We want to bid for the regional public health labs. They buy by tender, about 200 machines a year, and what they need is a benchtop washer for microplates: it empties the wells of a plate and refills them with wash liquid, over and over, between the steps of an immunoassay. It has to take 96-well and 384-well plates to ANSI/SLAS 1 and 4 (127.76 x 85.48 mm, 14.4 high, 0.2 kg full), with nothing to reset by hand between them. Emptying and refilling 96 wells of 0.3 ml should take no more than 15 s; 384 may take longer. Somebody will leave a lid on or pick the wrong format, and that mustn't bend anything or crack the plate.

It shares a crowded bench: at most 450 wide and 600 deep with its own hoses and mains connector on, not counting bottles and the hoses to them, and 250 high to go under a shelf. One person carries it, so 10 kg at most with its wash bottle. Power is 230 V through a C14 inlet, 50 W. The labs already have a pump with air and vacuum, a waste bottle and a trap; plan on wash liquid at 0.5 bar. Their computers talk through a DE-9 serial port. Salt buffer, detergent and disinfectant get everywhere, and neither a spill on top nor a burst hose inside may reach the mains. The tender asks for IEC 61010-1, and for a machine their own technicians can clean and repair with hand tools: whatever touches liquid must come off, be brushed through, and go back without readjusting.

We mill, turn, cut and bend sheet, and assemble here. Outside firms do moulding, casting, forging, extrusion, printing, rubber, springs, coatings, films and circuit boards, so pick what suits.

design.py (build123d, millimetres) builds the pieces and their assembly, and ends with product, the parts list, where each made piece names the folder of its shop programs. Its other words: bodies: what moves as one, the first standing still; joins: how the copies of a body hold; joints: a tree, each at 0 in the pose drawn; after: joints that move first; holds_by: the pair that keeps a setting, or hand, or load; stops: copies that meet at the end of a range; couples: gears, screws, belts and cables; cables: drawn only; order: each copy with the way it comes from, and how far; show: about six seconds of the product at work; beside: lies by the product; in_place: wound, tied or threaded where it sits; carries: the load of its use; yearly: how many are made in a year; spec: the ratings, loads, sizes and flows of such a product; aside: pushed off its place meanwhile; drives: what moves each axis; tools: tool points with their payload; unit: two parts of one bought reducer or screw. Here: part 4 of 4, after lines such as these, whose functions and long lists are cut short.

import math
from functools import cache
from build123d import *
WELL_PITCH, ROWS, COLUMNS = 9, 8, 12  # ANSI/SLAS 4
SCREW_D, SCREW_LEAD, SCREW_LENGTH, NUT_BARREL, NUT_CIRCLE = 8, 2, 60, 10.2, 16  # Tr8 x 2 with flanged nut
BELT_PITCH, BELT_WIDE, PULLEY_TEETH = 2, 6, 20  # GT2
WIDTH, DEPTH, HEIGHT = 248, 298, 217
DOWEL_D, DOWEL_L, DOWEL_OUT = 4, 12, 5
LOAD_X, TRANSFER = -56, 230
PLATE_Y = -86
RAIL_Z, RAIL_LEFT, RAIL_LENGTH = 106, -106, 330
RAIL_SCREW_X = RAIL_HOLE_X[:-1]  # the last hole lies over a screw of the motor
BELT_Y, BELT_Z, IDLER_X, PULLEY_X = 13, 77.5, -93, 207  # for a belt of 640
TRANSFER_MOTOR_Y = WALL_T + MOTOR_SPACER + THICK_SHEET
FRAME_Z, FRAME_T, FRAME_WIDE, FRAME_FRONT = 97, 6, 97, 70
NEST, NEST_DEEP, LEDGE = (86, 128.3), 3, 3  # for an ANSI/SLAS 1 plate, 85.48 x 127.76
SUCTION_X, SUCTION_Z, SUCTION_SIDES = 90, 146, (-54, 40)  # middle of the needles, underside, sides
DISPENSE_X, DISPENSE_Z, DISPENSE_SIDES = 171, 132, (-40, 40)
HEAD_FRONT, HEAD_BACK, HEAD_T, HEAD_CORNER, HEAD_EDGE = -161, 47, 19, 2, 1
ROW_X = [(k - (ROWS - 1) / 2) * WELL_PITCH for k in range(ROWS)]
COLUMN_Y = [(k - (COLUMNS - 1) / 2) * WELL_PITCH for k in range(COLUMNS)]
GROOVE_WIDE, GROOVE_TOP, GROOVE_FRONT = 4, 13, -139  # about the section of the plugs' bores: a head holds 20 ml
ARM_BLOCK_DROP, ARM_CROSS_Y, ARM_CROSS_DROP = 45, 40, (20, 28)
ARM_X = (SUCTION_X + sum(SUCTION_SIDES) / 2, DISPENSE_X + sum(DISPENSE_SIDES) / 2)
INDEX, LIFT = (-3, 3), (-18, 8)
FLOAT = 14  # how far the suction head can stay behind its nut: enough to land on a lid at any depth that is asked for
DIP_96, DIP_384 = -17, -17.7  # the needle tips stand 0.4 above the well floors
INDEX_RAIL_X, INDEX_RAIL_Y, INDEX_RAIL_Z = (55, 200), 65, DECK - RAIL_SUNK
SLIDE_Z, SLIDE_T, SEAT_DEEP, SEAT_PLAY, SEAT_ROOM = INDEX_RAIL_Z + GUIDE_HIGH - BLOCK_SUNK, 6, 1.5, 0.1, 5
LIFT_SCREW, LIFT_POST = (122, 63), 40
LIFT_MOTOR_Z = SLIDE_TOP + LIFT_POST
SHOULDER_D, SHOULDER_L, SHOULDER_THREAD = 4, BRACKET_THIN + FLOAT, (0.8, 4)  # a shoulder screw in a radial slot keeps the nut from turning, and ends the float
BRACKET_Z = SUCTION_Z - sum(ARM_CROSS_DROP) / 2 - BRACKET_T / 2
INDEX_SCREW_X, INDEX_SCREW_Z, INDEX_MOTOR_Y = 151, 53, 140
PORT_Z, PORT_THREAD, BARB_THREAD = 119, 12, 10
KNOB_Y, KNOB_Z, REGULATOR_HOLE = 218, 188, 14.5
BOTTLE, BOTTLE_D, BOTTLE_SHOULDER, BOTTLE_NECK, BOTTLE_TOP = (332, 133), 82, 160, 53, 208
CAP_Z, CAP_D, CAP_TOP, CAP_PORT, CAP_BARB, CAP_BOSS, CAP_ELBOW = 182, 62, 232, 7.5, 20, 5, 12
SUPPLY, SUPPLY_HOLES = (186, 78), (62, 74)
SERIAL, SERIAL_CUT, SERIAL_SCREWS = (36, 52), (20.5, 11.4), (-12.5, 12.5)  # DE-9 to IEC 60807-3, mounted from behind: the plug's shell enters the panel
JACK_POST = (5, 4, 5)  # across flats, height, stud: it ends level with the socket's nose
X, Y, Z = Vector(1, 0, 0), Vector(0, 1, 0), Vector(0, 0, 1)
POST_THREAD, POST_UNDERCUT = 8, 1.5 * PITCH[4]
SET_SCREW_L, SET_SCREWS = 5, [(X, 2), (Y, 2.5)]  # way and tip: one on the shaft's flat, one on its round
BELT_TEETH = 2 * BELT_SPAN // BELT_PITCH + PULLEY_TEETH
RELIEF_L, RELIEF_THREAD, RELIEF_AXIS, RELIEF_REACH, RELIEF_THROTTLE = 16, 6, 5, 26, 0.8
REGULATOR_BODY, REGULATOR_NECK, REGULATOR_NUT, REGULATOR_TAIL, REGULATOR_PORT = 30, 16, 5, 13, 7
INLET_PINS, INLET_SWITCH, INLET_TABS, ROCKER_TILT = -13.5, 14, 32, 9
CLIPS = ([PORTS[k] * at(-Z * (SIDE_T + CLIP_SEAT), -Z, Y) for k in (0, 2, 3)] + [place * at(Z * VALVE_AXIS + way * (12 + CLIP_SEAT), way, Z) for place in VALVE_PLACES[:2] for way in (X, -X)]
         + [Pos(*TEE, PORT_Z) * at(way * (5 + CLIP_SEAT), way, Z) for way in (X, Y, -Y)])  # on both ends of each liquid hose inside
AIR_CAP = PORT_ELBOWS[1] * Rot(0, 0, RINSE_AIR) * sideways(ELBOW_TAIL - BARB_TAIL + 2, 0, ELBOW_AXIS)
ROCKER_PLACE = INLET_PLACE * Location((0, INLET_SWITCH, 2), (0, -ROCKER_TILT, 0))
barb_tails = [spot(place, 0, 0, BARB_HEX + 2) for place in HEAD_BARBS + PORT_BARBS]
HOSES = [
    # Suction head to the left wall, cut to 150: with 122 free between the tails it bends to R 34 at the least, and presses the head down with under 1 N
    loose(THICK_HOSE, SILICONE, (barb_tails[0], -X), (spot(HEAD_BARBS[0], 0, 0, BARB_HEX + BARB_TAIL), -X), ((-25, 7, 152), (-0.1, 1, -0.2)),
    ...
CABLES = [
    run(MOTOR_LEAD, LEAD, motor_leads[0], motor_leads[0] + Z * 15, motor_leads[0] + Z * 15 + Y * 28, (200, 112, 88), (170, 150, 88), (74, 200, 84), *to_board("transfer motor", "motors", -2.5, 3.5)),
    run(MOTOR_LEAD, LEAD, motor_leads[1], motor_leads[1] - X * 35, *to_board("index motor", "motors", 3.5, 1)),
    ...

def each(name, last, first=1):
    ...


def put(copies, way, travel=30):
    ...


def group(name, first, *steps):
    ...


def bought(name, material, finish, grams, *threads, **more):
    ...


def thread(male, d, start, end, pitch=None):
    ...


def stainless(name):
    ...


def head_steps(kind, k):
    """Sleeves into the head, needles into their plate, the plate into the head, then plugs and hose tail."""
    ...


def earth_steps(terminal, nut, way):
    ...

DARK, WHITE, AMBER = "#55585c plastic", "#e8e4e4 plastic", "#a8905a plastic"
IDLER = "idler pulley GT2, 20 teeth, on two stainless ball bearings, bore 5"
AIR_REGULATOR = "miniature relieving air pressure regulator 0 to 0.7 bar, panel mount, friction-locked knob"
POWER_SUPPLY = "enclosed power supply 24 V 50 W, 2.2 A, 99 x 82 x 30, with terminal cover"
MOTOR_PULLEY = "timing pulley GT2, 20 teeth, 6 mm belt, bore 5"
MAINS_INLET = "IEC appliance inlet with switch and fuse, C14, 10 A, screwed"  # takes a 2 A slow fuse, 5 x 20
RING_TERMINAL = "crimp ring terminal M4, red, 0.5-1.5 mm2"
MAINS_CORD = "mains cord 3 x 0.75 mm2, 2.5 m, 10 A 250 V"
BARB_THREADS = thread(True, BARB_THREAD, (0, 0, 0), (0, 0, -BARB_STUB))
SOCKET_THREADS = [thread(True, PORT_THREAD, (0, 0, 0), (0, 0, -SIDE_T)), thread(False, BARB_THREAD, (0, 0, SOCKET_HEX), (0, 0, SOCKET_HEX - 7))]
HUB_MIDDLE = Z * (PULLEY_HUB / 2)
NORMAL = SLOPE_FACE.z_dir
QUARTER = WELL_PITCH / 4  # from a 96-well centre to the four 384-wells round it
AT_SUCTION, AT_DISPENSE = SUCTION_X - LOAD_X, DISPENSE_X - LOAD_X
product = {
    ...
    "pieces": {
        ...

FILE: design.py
        "Drive pulley": bought(MOTOR_PULLEY, "aluminium 6061", "aluminium", 6, *[thread(False, 3, HUB_MIDDLE + way * 2.5, HUB_MIDDLE + way * 8) for way, tip in SET_SCREWS]),
        "Pulley screws": bought(MOTOR_PULLEY, "steel 45H", "black steel", 0.45, *[thread(True, 3, HUB_MIDDLE + way * tip, HUB_MIDDLE + way * (tip + SET_SCREW_L)) for way, tip in SET_SCREWS]),
        "Idler hub": bought(IDLER, "stainless steel 420", "ground steel", 2), "Idler wheel": bought(IDLER, "aluminium 6061", "aluminium", 3),
        "Belt": bought(f"timing belt round-tooth 2 mm, 6 wide, endless, {BELT_TEETH * BELT_PITCH} long", "rubber", "black rubber", 5, flexible=True),
        "Home sensor": bought("Hall-effect position sensor, sealed, flange mount, 5 V 5 mA", "PBT", "black plastic", 3),
        "Liquid valve": bought("solenoid diaphragm valve 2/2, normally closed, 24 V 5 W, PP and EPDM, tails 6, side lug, bonnet unscrews for cleaning", "PP", "black plastic", 110),
        "Vacuum valve": bought("solenoid diaphragm valve 2/2 for vacuum, normally closed, 24 V 5 W, PP and EPDM, tails 8, side lug, bonnet unscrews for cleaning", "PP", "black plastic", 110),
        "Tee": bought("hose tee 6 mm with foot", "PP", "white plastic", 2, thread(False, 4, (0, 0, 0), (0, 0, 7))),
        "Port socket": bought("bulkhead hose fitting M12x1, port M10x1, tail 6", "PPSU", AMBER, 3.4, *SOCKET_THREADS),
        "Vacuum socket": bought("bulkhead hose fitting M12x1, port M10x1, tail 8", "PPSU", AMBER, 3.2, *SOCKET_THREADS),
        "Gauge socket": bought("bulkhead hose fitting M12x1, port M10x1, tail 2.6", "PPSU", AMBER, 3.4, *SOCKET_THREADS),
        "Gauge filter": bought("hydrophobic PTFE disc filter 25, 0.2 um, M10x1 self-sealing thread, tail 6", "PP", "white plastic", 4.5, BARB_THREADS),
        "Hose clip": bought("spring band hose clip for 8 mm hose, 5 wide", "stainless spring steel 301", "stainless steel", 0.6),
        "Hose barb": bought("hose barb fitting M10x1, hose 8 mm, straight, self-sealing thread", "PP", "white plastic", 1.2, BARB_THREADS),
        "Small barb": bought("hose barb fitting M10x1, hose 5 mm, straight, self-sealing thread", "PP", "white plastic", 1.1, BARB_THREADS),
        "Hose elbow": bought("hose barb fitting M10x1, hose 8 mm, swivel elbow, self-sealing thread", "PP", "white plastic", 3, BARB_THREADS),
        "Small elbow": bought("hose barb fitting M10x1, hose 5 mm, swivel elbow with two tails, self-sealing thread", "PP", "white plastic", 3.3, BARB_THREADS),
        "Relief valve": bought("in-line air relief valve M10x1, self-sealing thread, inlet throttle 0.8, opens at 0.9 bar, 60 l/min at 1.2 bar", "PP", "white plastic", 7, BARB_THREADS,
                               thread(False, BARB_THREAD, (0, 0, RELIEF_L), (0, 0, RELIEF_L - RELIEF_THREAD))),
        "Regulator": bought(AIR_REGULATOR, "aluminium", "aluminium", 50, thread(True, 14, (0, 0, 0), (0, 0, REGULATOR_NECK), 1)),
        "Regulator knob": bought(AIR_REGULATOR, "acetal (POM)", "black plastic", 4),
        "Regulator nut": bought("knurled panel nut M14x1", "brass", "chrome", 11, thread(False, 14, (0, 0, 0), (0, 0, REGULATOR_NUT), 1)),
        "Bottle": bought("heavy-duty laboratory bottle 0.8 l, neck 53", "PP", "#d0d2cc plastic", 100, thread(True, BOTTLE_NECK, (0, 0, CAP_Z), (0, 0, BOTTLE_TOP), 5)),
        "Bottle cap": bought("filling and venting cap 53 with gasket and two hose tails", "PP", "white plastic", 35, thread(False, BOTTLE_NECK, (0, 0, CAP_Z), (0, 0, BOTTLE_TOP), 5)),
        "Hose marker": bought("colour-code sleeve for 8 mm hose, 20 long", "silicone", "#e6d25a rubber", 0.9),
        **{name: bought("push-on cap for a 6 mm hose tail", "silicone", finish, 1.5) for name, finish in (("Port cap", "#1f5a46 rubber"), ("Air cap", "#e8e4e4 rubber"))},
        "Dip tube": bought("tube 6 x 9", "silicone", "#e6dcd8 rubber", 8), "Bottle filter": bought("sintered inlet filter 14 x 22, 40 um", "HDPE", "white plastic", 2),
        "Power supply": bought(POWER_SUPPLY, "aluminium", "aluminium", 230,
                               *[thread(False, 3, (a * SUPPLY_HOLES[1] / 2, b * SUPPLY_HOLES[0] / 2, 0), (a * SUPPLY_HOLES[1] / 2, b * SUPPLY_HOLES[0] / 2, 2)) for a in (-1, 1) for b in (-1, 1)]),
        "Terminal cover": bought(POWER_SUPPLY, "PC", "clear", 1),
        "Inlet boot": bought("insulating boot for an IEC inlet, cut-out 27.5 x 47.5, 44 long", "TPE", "black rubber", 16),
        "Mains inlet": bought(MAINS_INLET, "PA6", "black plastic", 28), "Mains rocker": bought(MAINS_INLET, "PC", "red plastic", 1.5),
        "Mains connector": bought(f"IEC C13 connector of the {MAINS_CORD}", "PVC", "black plastic", 25),
        "Mains plug": bought(f"angled CEE 7/7 plug of the {MAINS_CORD}", "PVC", "black plastic", 38),
        "Serial socket": bought("D-sub socket DE-9, solder cups, M3 inserts", "steel", "nickel", 7, *[thread(False, 3, (x, 0, 0), (x, 0, -3)) for x in SERIAL_SCREWS]),
        "Serial screw": bought("D-sub jack post, 4-40 UNC socket, hexagon 5 x 4, stud M3 x 5", "brass", "nickel", 0.8, thread(True, 3, (0, 0, 0), (0, 0, -JACK_POST[2]))),
        "Ring terminal": bought(RING_TERMINAL, "copper, tinned", "tin", 0.56), "Terminal sleeve": bought(RING_TERMINAL, "PVC", "red plastic", 0.08),
        "Grommet": bought("rubber membrane grommet for a 20 mm hole, 20 x 15, 1.5 mm panel", "rubber", "black rubber", 1.9),
        "Splash seal": bought("self-adhesive closed-cell EPDM foam sealing strip 10 x 4, cut to 214", "foam", "black rubber", 1.2),
        "Spill strip": bought("self-adhesive solid EPDM rubber strip 8 x 8, cut to 248", "rubber", "black rubber", 19),
        "Foot": bought("rubber foot 12 x 6, screw hole M3, 3 kg", "rubber", "black rubber", 0.8),
        "Motor spacer": bought("aluminium round spacer M4 x 10, plain, outside 8", "aluminium", "aluminium", 1),
        "Motor post": bought("male-female hexagon standoff M4 x 40 + 8, 7 across flats, brass", "brass", "brass", 14.43,
                             thread(True, 4, (0, 0, -POST_UNDERCUT), (0, 0, -POST_THREAD)), thread(False, 4, (0, 0, LIFT_POST), (0, 0, LIFT_POST - POST_THREAD))),
        "Head shim": bought("stainless shim washer 6.1 x 20, from a set of 0.1 to 0.3 in steps of 0.025", "stainless steel 301", "stainless steel", 0.5),
        "Lift nut screw": bought("shoulder screw 4 x 20, M3 x 4, stainless", "stainless steel 303", "stainless steel", 3, thread(True, 3, *[(0, 0, -z) for z in SHOULDER_THREAD])),
        "Bumper": {"bought": "FOOT 6x2"}, "Magnet": {"bought": "MAGNET 6x3"}, "Index magnet": {"bought": "MAGNET 6x5"}, "Plug seal": {"bought": "ORING 2.8x1", "material": "rubber EPDM"},
        **{name: bought("half-length taper grooved dowel ISO 8745, 4 x 12", "stainless steel 303", "stainless steel", 1.2) for name in ("Wall dowel", "Bracket pin")},
        "Stop pin": bought("half-length taper grooved dowel ISO 8745, 6 x 24", "stainless steel 303", "stainless steel", 5.3),
        "Frame dowel": stainless("ISO2338 3x10"), "Tower dowel": stainless("ISO2338 3x10"), "Guard pin": stainless("ISO2338 4x35"),
        "Standoff": {"bought": "STANDOFF M3x10"}, "Clinch nut": {"bought": "CLINCH M3"}, "Valve nut": {"bought": "CLINCH M3"}, "Angle nut": {"bought": "CLINCH M4"}, "Earth stud": {"bought": "STUD M4x12"},
        "Sensor stud": {"bought": "STUD M3x8"}, "Sensor nut": stainless("ISO4032 M3"), "Stop nut": stainless("ISO4032 M4"), "Tension washer": stainless("ISO7089 M4"),
        "Index nut washer": stainless("ISO7089 M3"),
        "Earth washer": bought("serrated lock washer DIN 6798 A 4.3, toothed", "spring steel", "zinc steel", 0.2),  # drawn without its teeth
        "Earth nut": {"bought": "ISO4032 M4"},
        **{name: {"bought": size, "material": "stainless steel 304", "finish": "blackened steel"}
           for name, size in (("Corner screw", "ISO4762 M4x25"), ("Bar screw", "ISO7380 M3x8"), ("Frame screw", "ISO10642 M3x10"))},
        # On the three axes, screws in metal threads go in with medium thread locker, which isn't listed as a join
        **{name: stainless(size) for size, names in {
            "ISO4762 M3x6": ["Motor screw", "Slide screw"], "ISO4762 M3x10": ["Foot screw", "Transfer rail screw", "Short rail screw", "Top stop"],
            "ISO4762 M3x12": ["Clamp screw"], "ISO4762 M3x16": ["Index nut screw", "Lift arm screw"],
            "ISO4762 M3x30": ["Fixed arm screw", "Cross screw"], "ISO4762 M4x10": ["Post screw"], "ISO4762 M4x12": ["Tower screw"],
            "ISO4762 M4x22": ["Tension screw"], "ISO4762 M4x25": ["Wall screw"], "ISO4017 M4x40": ["Stop screw"], "ISO4762 M4x16": ["Head screw", "Index bracket screw"],
            "ISO7380 M3x4": ["Supply screw"], "ISO7380 M3x5": ["Spring screw"],
            "ISO7380 M3x8": ["Belt cover screw", "Lift sensor screw", "Valve screw", "Board screw"], "ISO7380 M3x10": ["Index sensor screw"], "ISO7380 M4x8": ["Tee screw"], "ISO7380 M4x10": ["Sheet screw"],
            "ISO7380 M4x12": ["Bracket screw", "Cover screw", "Panel screw"],
            "ISO10642 M3x8": ["Inlet screw"], "ISO10642 M4x25": ["Angle screw"]}.items() for name in names},
    },
    "bodies": {
        "housing": ["Base-1"],
        "carrier": ["Carrier bar-1", "Plate frame-1", "Belt clamp-1", "Magnet-1", *each("Transfer block", 2), *each("Bar screw", 4), *each("Clamp screw", 2),
                    *each("Frame dowel", 2), *each("Frame screw", 2), *each("Plate spring", 2), *each("Spring screw", 2)],
        "index": ["Slide plate-1", *each("Long block", 2), *each("Slide screw", 8), *each("Tower", 2), *each("Tower dowel", 4), "Nut block-1", *each("Tower screw", 6), "Index magnet-1",
                  "Lead nut-1", *each("Index nut washer", 2), *each("Index nut screw", 2), "Short rail-3", *each("Short rail screw", 6, 5), "Top stop-1", "Home sensor-3", *each("Lift sensor screw", 2),
                  *each("Motor post", 4), *each("Post screw", 4), "Lift plate-1", "Screw motor-2", *each("Motor screw", 12, 9),
                  "Arm spacer-1", "Head arm-2", *each("Fixed arm screw", 4), "Dispense head-1", "Dispense plate-1", *each("Dispense needle", ROWS * COLUMNS),
                  *each("Channel plug", 2 * ROWS, ROWS + 1), *each("Plug seal", 2 * ROWS, ROWS + 1), "Hose barb-2", *each("Head shim", 4, 3), *each("Head sleeve", 4, 3), *each("Head screw", 4, 3)],
        "lift": ["Lead nut-2", "Lift nut screw-1"],
        "float": ["Head arm-1", "Long block-3", *each("Lift arm screw", 4), "Nut bracket-1", *each("Cross screw", 2), "Magnet-2",
                  "Suction head-1", "Suction plate-1", *each("Suction needle", ROWS * COLUMNS), *each("Channel plug", ROWS), *each("Plug seal", ROWS),
                  "Guard pin-1", "Hose barb-1", *each("Head shim", 2), *each("Head sleeve", 2), *each("Head screw", 2), "Stop screw-1", "Stop nut-1"],
        "drive pulley": ["Transfer shaft-1", "Drive pulley-1", "Pulley screws-1"],
        "idler": ["Idler wheel-1"],
        "index screw": ["Lead screw-1"],
        "lift screw": ["Lead screw-2"],
        "pressure knob": ["Regulator knob-1"],
        "mains switch": ["Mains rocker-1"],
    },
    "joins": [
        *[[dowel, "Base-1", "press"] for dowel in each("Wall dowel", 6) + each("Bracket pin", 2) + ["Stop pin-1"]], *[[dowel, "Carrier bar-1", "press"] for dowel in each("Frame dowel", 2)],
        *[[dowel, "Slide plate-1", "press"] for dowel in each("Tower dowel", 4)],
        *[[stud, "Belt cover-1", "press"] for stud in each("Sensor stud", 2)], *[[nut, "Wall angle-1", "press"] for nut in each("Angle nut", 2)],
        *[[post, "Cover-1", "press"] for post in each("Standoff", 4) + ["Earth stud-3"]], *[[post, "Splash wall-1", "press"] for post in each("Standoff", 8, 5) + ["Earth stud-4"]],
        *[[post, "Rear panel-1", "press"] for post in each("Clinch nut", 2) + each("Earth stud", 2)], *[[nut, "Valve bracket-1", "press"] for nut in each("Valve nut", 6)],
        *[[f"Head sleeve-{k}", f"{kind} head-1", "press"] for k, kind in enumerate(("Suction", "Suction", "Dispense", "Dispense"), 1)],
        *[[f"Head shim-{k}", f"Head arm-{(k + 1) // 2}", "glue"] for k in range(1, 5)], ["Splash wall-1", "Base-1", "glue"],  # the last: silicone
        ["Keypad-1", "Cover-1", "glue"], ["Top panel-1", "Cover-1", "glue"], ["Port label-1", "Right wall-1", "glue"], ["Display window-1", "Keypad-1", "glue"],
        ["Splash seal-1", "Cover-1", "glue"], ["Spill strip-1", "Cover-1", "glue"], ["Overlay-1", "Keypad-1", "glue"],
        *[[key, "Overlay-1", "glue"] for key in each("Key", 4)], *[[bumper, "Front wall-1", "glue"] for bumper in each("Bumper", 2)],
        ["Magnet-1", "Belt clamp-1", "glue"], ["Index magnet-1", "Slide plate-1", "glue"], ["Magnet-2", "Nut bracket-1", "glue"], ["Guard pin-1", "Suction head-1", "glue"],
        ["Suction plate-1", "Suction head-1", "glue"], ["Dispense plate-1", "Dispense head-1", "glue"],  # solvent cement
        *[[tube, f"{kind} plate-1", "glue"] for kind in ("Suction", "Dispense") for tube in each(f"{kind} needle", ROWS * COLUMNS)],  # epoxy
        ["Port cap-1", "Small barb-1", "press"], ["Air cap-1", "Small elbow-1", "press"], ["Dip tube-1", "Bottle cap-1", "press"], ["Bottle filter-1", "Dip tube-1", "press"],  # stretched over barbs
        ["Inlet boot-1", "Mains inlet-1", "press"],
        ["Mains connector-1", "Mains inlet-1", "press"],  # plugged in, and held by its sprung contacts
    ],
    "joints": [
        {"name": "transfer", "type": "slide", "on": "housing", "moves": "carrier", "at": [LOAD_X, 0, RAIL_Z], "axis": [1, 0, 0], "range": [0, TRANSFER]},
        {"name": "index", "type": "slide", "on": "housing", "moves": "index", "at": [INDEX_RAIL_X[0], INDEX_RAIL_Y, SLIDE_Z], "axis": [0, 1, 0], "range": list(INDEX)},
        {"name": "lift", "type": "slide", "on": "index", "moves": "lift", "at": [*LIFT_SCREW, BRACKET_Z], "axis": [0, 0, 1], "range": list(LIFT)},
        {"name": "float", "type": "slide", "on": "lift", "moves": "float", "at": [ARM_X[0], HEAD_BACK, SUCTION_Z - ARM_BLOCK_DROP], "axis": [0, 0, 1], "range": [0, FLOAT],
         "after": {"lift": DIP_96}, "holds_by": "load"},
        {"name": "drive pulley", "type": "hinge", "on": "housing", "moves": "drive pulley", "at": [PULLEY_X, TRANSFER_MOTOR_Y, BELT_Z], "axis": [0, 1, 0]},
        {"name": "idler", "type": "hinge", "on": "housing", "moves": "idler", "at": [IDLER_X, BELT_Y, BELT_Z], "axis": [0, 1, 0]},
        {"name": "index screw", "type": "hinge", "on": "housing", "moves": "index screw", "at": [INDEX_SCREW_X, INDEX_MOTOR_Y, INDEX_SCREW_Z], "axis": [0, 1, 0]},
        {"name": "lift screw", "type": "hinge", "on": "index", "moves": "lift screw", "at": [*LIFT_SCREW, LIFT_MOTOR_Z], "axis": [0, 0, 1]},
        {"name": "pressure knob", "type": "hinge", "on": "housing", "moves": "pressure knob", "at": [WIDTH, KNOB_Y, KNOB_Z], "axis": [1, 0, 0], "holds_by": ["Regulator knob-1", "Regulator-1"]},
        {"name": "mains switch", "type": "hinge", "on": "housing", "moves": "mains switch", "at": list(ROCKER_PLACE.position), "axis": [0, 0, -1], "range": [0, 2 * ROCKER_TILT],
         "holds_by": ["Mains rocker-1", "Mains inlet-1"]},
    ],
    "stops": [{"joint": "lift", "at": LIFT[0], "between": ["Stop screw-1", "Lift plate-1"]}, {"joint": "lift", "at": LIFT[1], "between": ["Long block-3", "Top stop-1"]},
              {"joint": "float", "at": 0, "between": ["Nut bracket-1", "Lead nut-2"]}, {"joint": "float", "at": FLOAT, "between": ["Nut bracket-1", "Lift nut screw-1"]},
              *[{"joint": "index", "at": end, "between": ["Slide plate-1", "Stop pin-1"]} for end in INDEX]],
    "couples": [
        # The clamp is no wheel: it grips the belt's upper run, and the pulley drives it 40 mm a turn
        {"follows": "drive pulley", "drive": "transfer", "ratio": 360 / (PULLEY_TEETH * BELT_PITCH), "between": ["Drive pulley-1", "Belt clamp-1"], "belt": "Belt-1"},
        {"follows": "idler", "drive": "drive pulley", "ratio": 1, "between": ["Idler wheel-1", "Drive pulley-1"], "belt": "Belt-1"},
        {"follows": "index screw", "drive": "index", "ratio": -360 / SCREW_LEAD, "between": ["Lead screw-1", "Lead nut-1"], "unit": True},
        {"follows": "lift screw", "drive": "lift", "ratio": -360 / SCREW_LEAD, "between": ["Lead screw-2", "Lead nut-2"], "unit": True},
    ],
    "drives": [  # transfer: 0.2 N m at 1 A on a pitch radius of 6.4; index and lift: 0.07 N m at 0.35 A on a lead of 2, a third of it useful
        {"joint": "transfer", "by": ["Transfer motor-1", "Transfer shaft-1"], "rated": 15, "peak": 26, "speed": 150},
        {"joint": "index", "by": ["Screw motor-1", "Lead screw-1"], "rated": 40, "peak": 70, "speed": 10},
        {"joint": "lift", "by": ["Screw motor-2", "Lead screw-2"], "rated": 40, "peak": 70, "speed": 20},
    ],
    "tools": [{"on": "Plate frame-1", "at": [LOAD_X, PLATE_Y, FRAME_Z + FRAME_T - NEST_DEEP], "payload_kg": 0.2}],
    "carries": [{"on": ["Plate frame-1"], "newtons": 2}],
    "beside": ["Bottle-1", "Bottle cap-1", "Dip tube-1", "Bottle filter-1"],
    "cables": HOSES + CABLES,
    "order": [
        {"put": ["Base-1"]}, put(each("Wall dowel", 6) + each("Bracket pin", 2) + ["Stop pin-1"], Z), put(each("Foot", 4), -Z), put(each("Foot screw", 4), -Z),
        put(["Short rail-1", "Long block-1"], Z), put(["Short rail-2", "Long block-2"], Z), put(each("Short rail screw", 4), Z),
        group("angle", "Wall angle-1", put(each("Angle nut", 2), Y)), put("@angle", Z), put(each("Bracket screw", 2), Z), put("Home sensor-2", Z), put(each("Index sensor screw", 2), Z),
        group("slide", "Slide plate-1", put("Index magnet-1", -Z), put(each("Tower dowel", 4), Z),
              group("lift tower", "Tower-1", put(["Short rail-3", "Long block-3"], -Y), put(each("Short rail screw", 6, 5) + ["Top stop-1"], -Y), put("Home sensor-3", X), put(each("Lift sensor screw", 2), X)),
              put("@lift tower", Z), put(["Tower-2", "Nut block-1"], Z), put(each("Tower screw", 6), -Z), put(each("Motor post", 4), Z),
              group("lift motor", ["Screw motor-2", "Lead screw-2", "Lead nut-2"], put("Lift plate-1", Z, 70), put(each("Motor screw", 12, 9), Z)),
              put("@lift motor", Z, 70), put(each("Post screw", 4), Z),
              put("Head arm-1", -Y), put(each("Lift arm screw", 4), -Y),
              group("nut bracket", "Nut bracket-1", put("Magnet-2", -X)), put("@nut bracket", Z, 50), put(each("Cross screw", 2), -X, 40), put("Lift nut screw-1", Z),
              group("stop", "Stop screw-1", put("Stop nut-1", -Z, 40)), put("@stop", Z, 40),
              put("Arm spacer-1", -Y), put("Head arm-2", -Y), put(each("Fixed arm screw", 4), -Y, 40)),
        put("@slide", Z), put(each("Slide screw", 8), Z),
        group("index motor", ["Screw motor-1", "Lead screw-1", "Lead nut-1"], put("Index bracket-1", -Y, 90), put(each("Motor screw", 8, 5), -Y)),
        put("@index motor", Y, 70), put(each("Index bracket screw", 2), Z), put(each("Index nut washer", 2), -Y, 130), put(each("Index nut screw", 2), -Y, 130),
        group("front", "Front wall-1", put("Nut strip-1", Y), put(["Transfer rail-1", *each("Transfer block", 2)], -Y), put(each("Transfer rail screw", len(RAIL_SCREW_X), 6), -Y),
              {**put(each("Transfer rail screw", 5), -Y), "aside": {block: [TRANSFER / 2, 0, 0] for block in each("Transfer block", 2)}},
              put("Idler pin-1", Y), put(["Idler hub-1", "Idler wheel-1"], Y), put("Bumper-1", Y), put("Bumper-2", Y),
              group("carrier", "Carrier bar-1", put(each("Frame dowel", 2), Z), put("Plate frame-1", Z), put(each("Frame screw", 2), Z),
                    put(each("Plate spring", 2), Z), put(each("Spring screw", 2), Z)),
              put("@carrier", -Y), put(each("Bar screw", 4), -Y),
              group("clamp", "Belt clamp-1", put("Magnet-1", Y)), put("@clamp", Y), put(each("Clamp screw", 2), Y),
              group("transfer motor", ["Transfer motor-1", "Transfer shaft-1"], put("Motor plate-1", -Y), put(each("Motor screw", 4), -Y), put(["Drive pulley-1", "Pulley screws-1"], -Y)),
              put(each("Motor spacer", 4), Y), put("@transfer motor", Y), put(each("Tension washer", 4), Y), put(each("Tension screw", 4), Y),
              {"put": ["Belt-1"], "in_place": "wound"},  # hooked on the pulley as the motor goes in, slipped over the idler and into the clamp, and tightened by the slots
              group("belt cover", "Belt cover-1", put(each("Sensor stud", 2), -Y)),
              {"put": ["@belt cover"], "path": [[0, 6, 0], [-10, 0, 0], [0, 70, 0]]}, put("Idler cover-1", Y), put(each("Belt cover screw", 8), Y),
              put("Home sensor-1", Y), put(each("Sensor nut", 2), Y)),
        {"put": ["@front"], "path": [[0, 0, DOWEL_OUT + 0.5], [0, -150, 0]]}, put(each("Wall screw", 3), -Z), put(each("Angle screw", 2), -Y),
        group("valves", "Valve bracket-1", put(each("Valve nut", 6), -Z), put("Tee-1", Z), put("Tee screw-1", -Z)),
        put("@valves", Z, 150), put(each("Sheet screw", 4), Z),
        group("right side", "Right wall-1", put("Port label-1", X), put(each("Port socket", 4), X), put("Hose elbow-1", X), put("Relief valve-1", X), put("Small elbow-1", X), put(each("Small barb", 2), X),
              put(["Regulator-1", "Regulator knob-1"], -X, 40), put("Regulator nut-1", X)),

        group("left side", "Left wall-1", put(["Port socket-5", *each("Vacuum socket", 2), "Gauge socket-1"], -X), put("Hose elbow-2", -X), put(["Hose barb-3", "Small barb-3", "Gauge filter-1"], -X)),
        put("@right side", Z, 200), put("@left side", Z, 200), put(each("Wall screw", 9, 4), -Z), put(each("Corner screw", 2), -Y),
        put([*each("Liquid valve", 2), "Vacuum valve-1"], Z, 120), put(each("Valve screw", 6), Z), {"put": each("Hose clip", len(CLIPS)), "in_place": "threaded"},
        group("splash wall", "Splash wall-1", put(each("Standoff", 8, 5) + ["Earth stud-4"], -Y), put(each("Grommet", 4), -Y)), put("@splash wall", Z, 200), put(each("Sheet screw", 7, 5), Z),
        put("Earth washer-4", Y), *earth_steps(4, 3, Y), put("Main board-1", Y), put(each("Board screw", 8, 5), Y),
        group("rear", "Rear panel-1", put(each("Earth stud", 2), Y), put(each("Clinch nut", 2), -Y),
              put(each("Earth washer", 2), -Y), *earth_steps(1, 1, -Y), *earth_steps(5, 4, -Y), put(["Ring terminal-2", "Terminal sleeve-2"], -Y), *earth_steps(6, 5, -Y),
              put(["Mains inlet-1", "Mains rocker-1"], Y, 40), put(each("Inlet screw", 2), Y), put("Inlet boot-1", -Y, 40), put("Serial socket-1", -Y), put(each("Serial screw", 2), Y),
              put(["Power supply-1", "Terminal cover-1"], -Y), put(each("Supply screw", 4), Y)),
        put("@rear", Y, 50), put(each("Panel screw", 4), Y),
        group("cover", "Cover-1", put(each("Standoff", 4), NORMAL), put("Earth stud-3", Z), put("Splash seal-1", -Z), put("Top panel-1", Z), put("Spill strip-1", Z),
              group("keypad", "Overlay-1", put(each("Key", 4), -NORMAL), put("Keypad-1", -NORMAL)), put("@keypad", NORMAL),
              put("Display window-1", -NORMAL), put("Display board-1", -NORMAL), put(each("Board screw", 4), -NORMAL),
              put("Earth washer-3", -Z), *earth_steps(3, 2, -Z)),
        put("@cover", Z, 100), put(each("Cover screw", 2), NORMAL), put(each("Cover screw", 4, 3), Z),
        put(each("Head shim", 4), Z),
        group("dispense head", "Dispense head-1", *head_steps("Dispense", 2)), put("@dispense head", Z, 50), put(each("Head screw", 4, 3), Z),
        group("suction head", "Suction head-1", put("Guard pin-1", -Z), *head_steps("Suction", 1)), put("@suction head", Z, 50), put(each("Head screw", 2), Z),
        group("bottle", "Bottle-1", group("cap", "Bottle cap-1", put("Dip tube-1", -Z), put("Bottle filter-1", -Z)), put("@cap", Z, 220)), put("@bottle", X),
        put("Port cap-1", X, 15), put("Air cap-1", Plane(AIR_CAP).z_dir, 15), {"put": each("Hose marker", 3), "in_place": "threaded"}, put("Mains connector-1", Y), put("Mains plug-1", -Y),
    ],
    "show": [
        {"move": {"transfer": AT_SUCTION}, "seconds": 1}, {"move": {"lift": DIP_96}, "seconds": 0.9}, {"move": {"lift": 0}, "seconds": 0.9},
        {"move": {"transfer": AT_DISPENSE + QUARTER, "index": QUARTER}, "seconds": 0.7}, {"move": {"transfer": AT_DISPENSE - QUARTER, "index": -QUARTER}, "seconds": 0.5},
        {"move": {"transfer": AT_SUCTION - QUARTER}, "seconds": 0.6}, {"move": {"lift": DIP_384}, "seconds": 0.9}, {"move": {"lift": 0}, "seconds": 0.9},
        {"move": {"transfer": 0, "index": 0}, "seconds": 1},
    ],
    "spec": {
        "grams": 7200,
        "volts": 230, "watts": 50,
        "flows": [{"of": "water", "bar": 0.5, "in": list(barb_tails[1]), "out": [DISPENSE_X + ROW_X[0], PLATE_Y + COLUMN_Y[0] + WELL_PITCH / 2, DISPENSE_Z + GROOVE_TOP - 2], "bore": 0.45},
                  {"of": "water", "in": [SUCTION_X + ROW_X[-1], PLATE_Y + COLUMN_Y[0], SUCTION_Z + GROOVE_TOP - 2], "out": list(barb_tails[0]), "bore": 0.75}],
    },
}
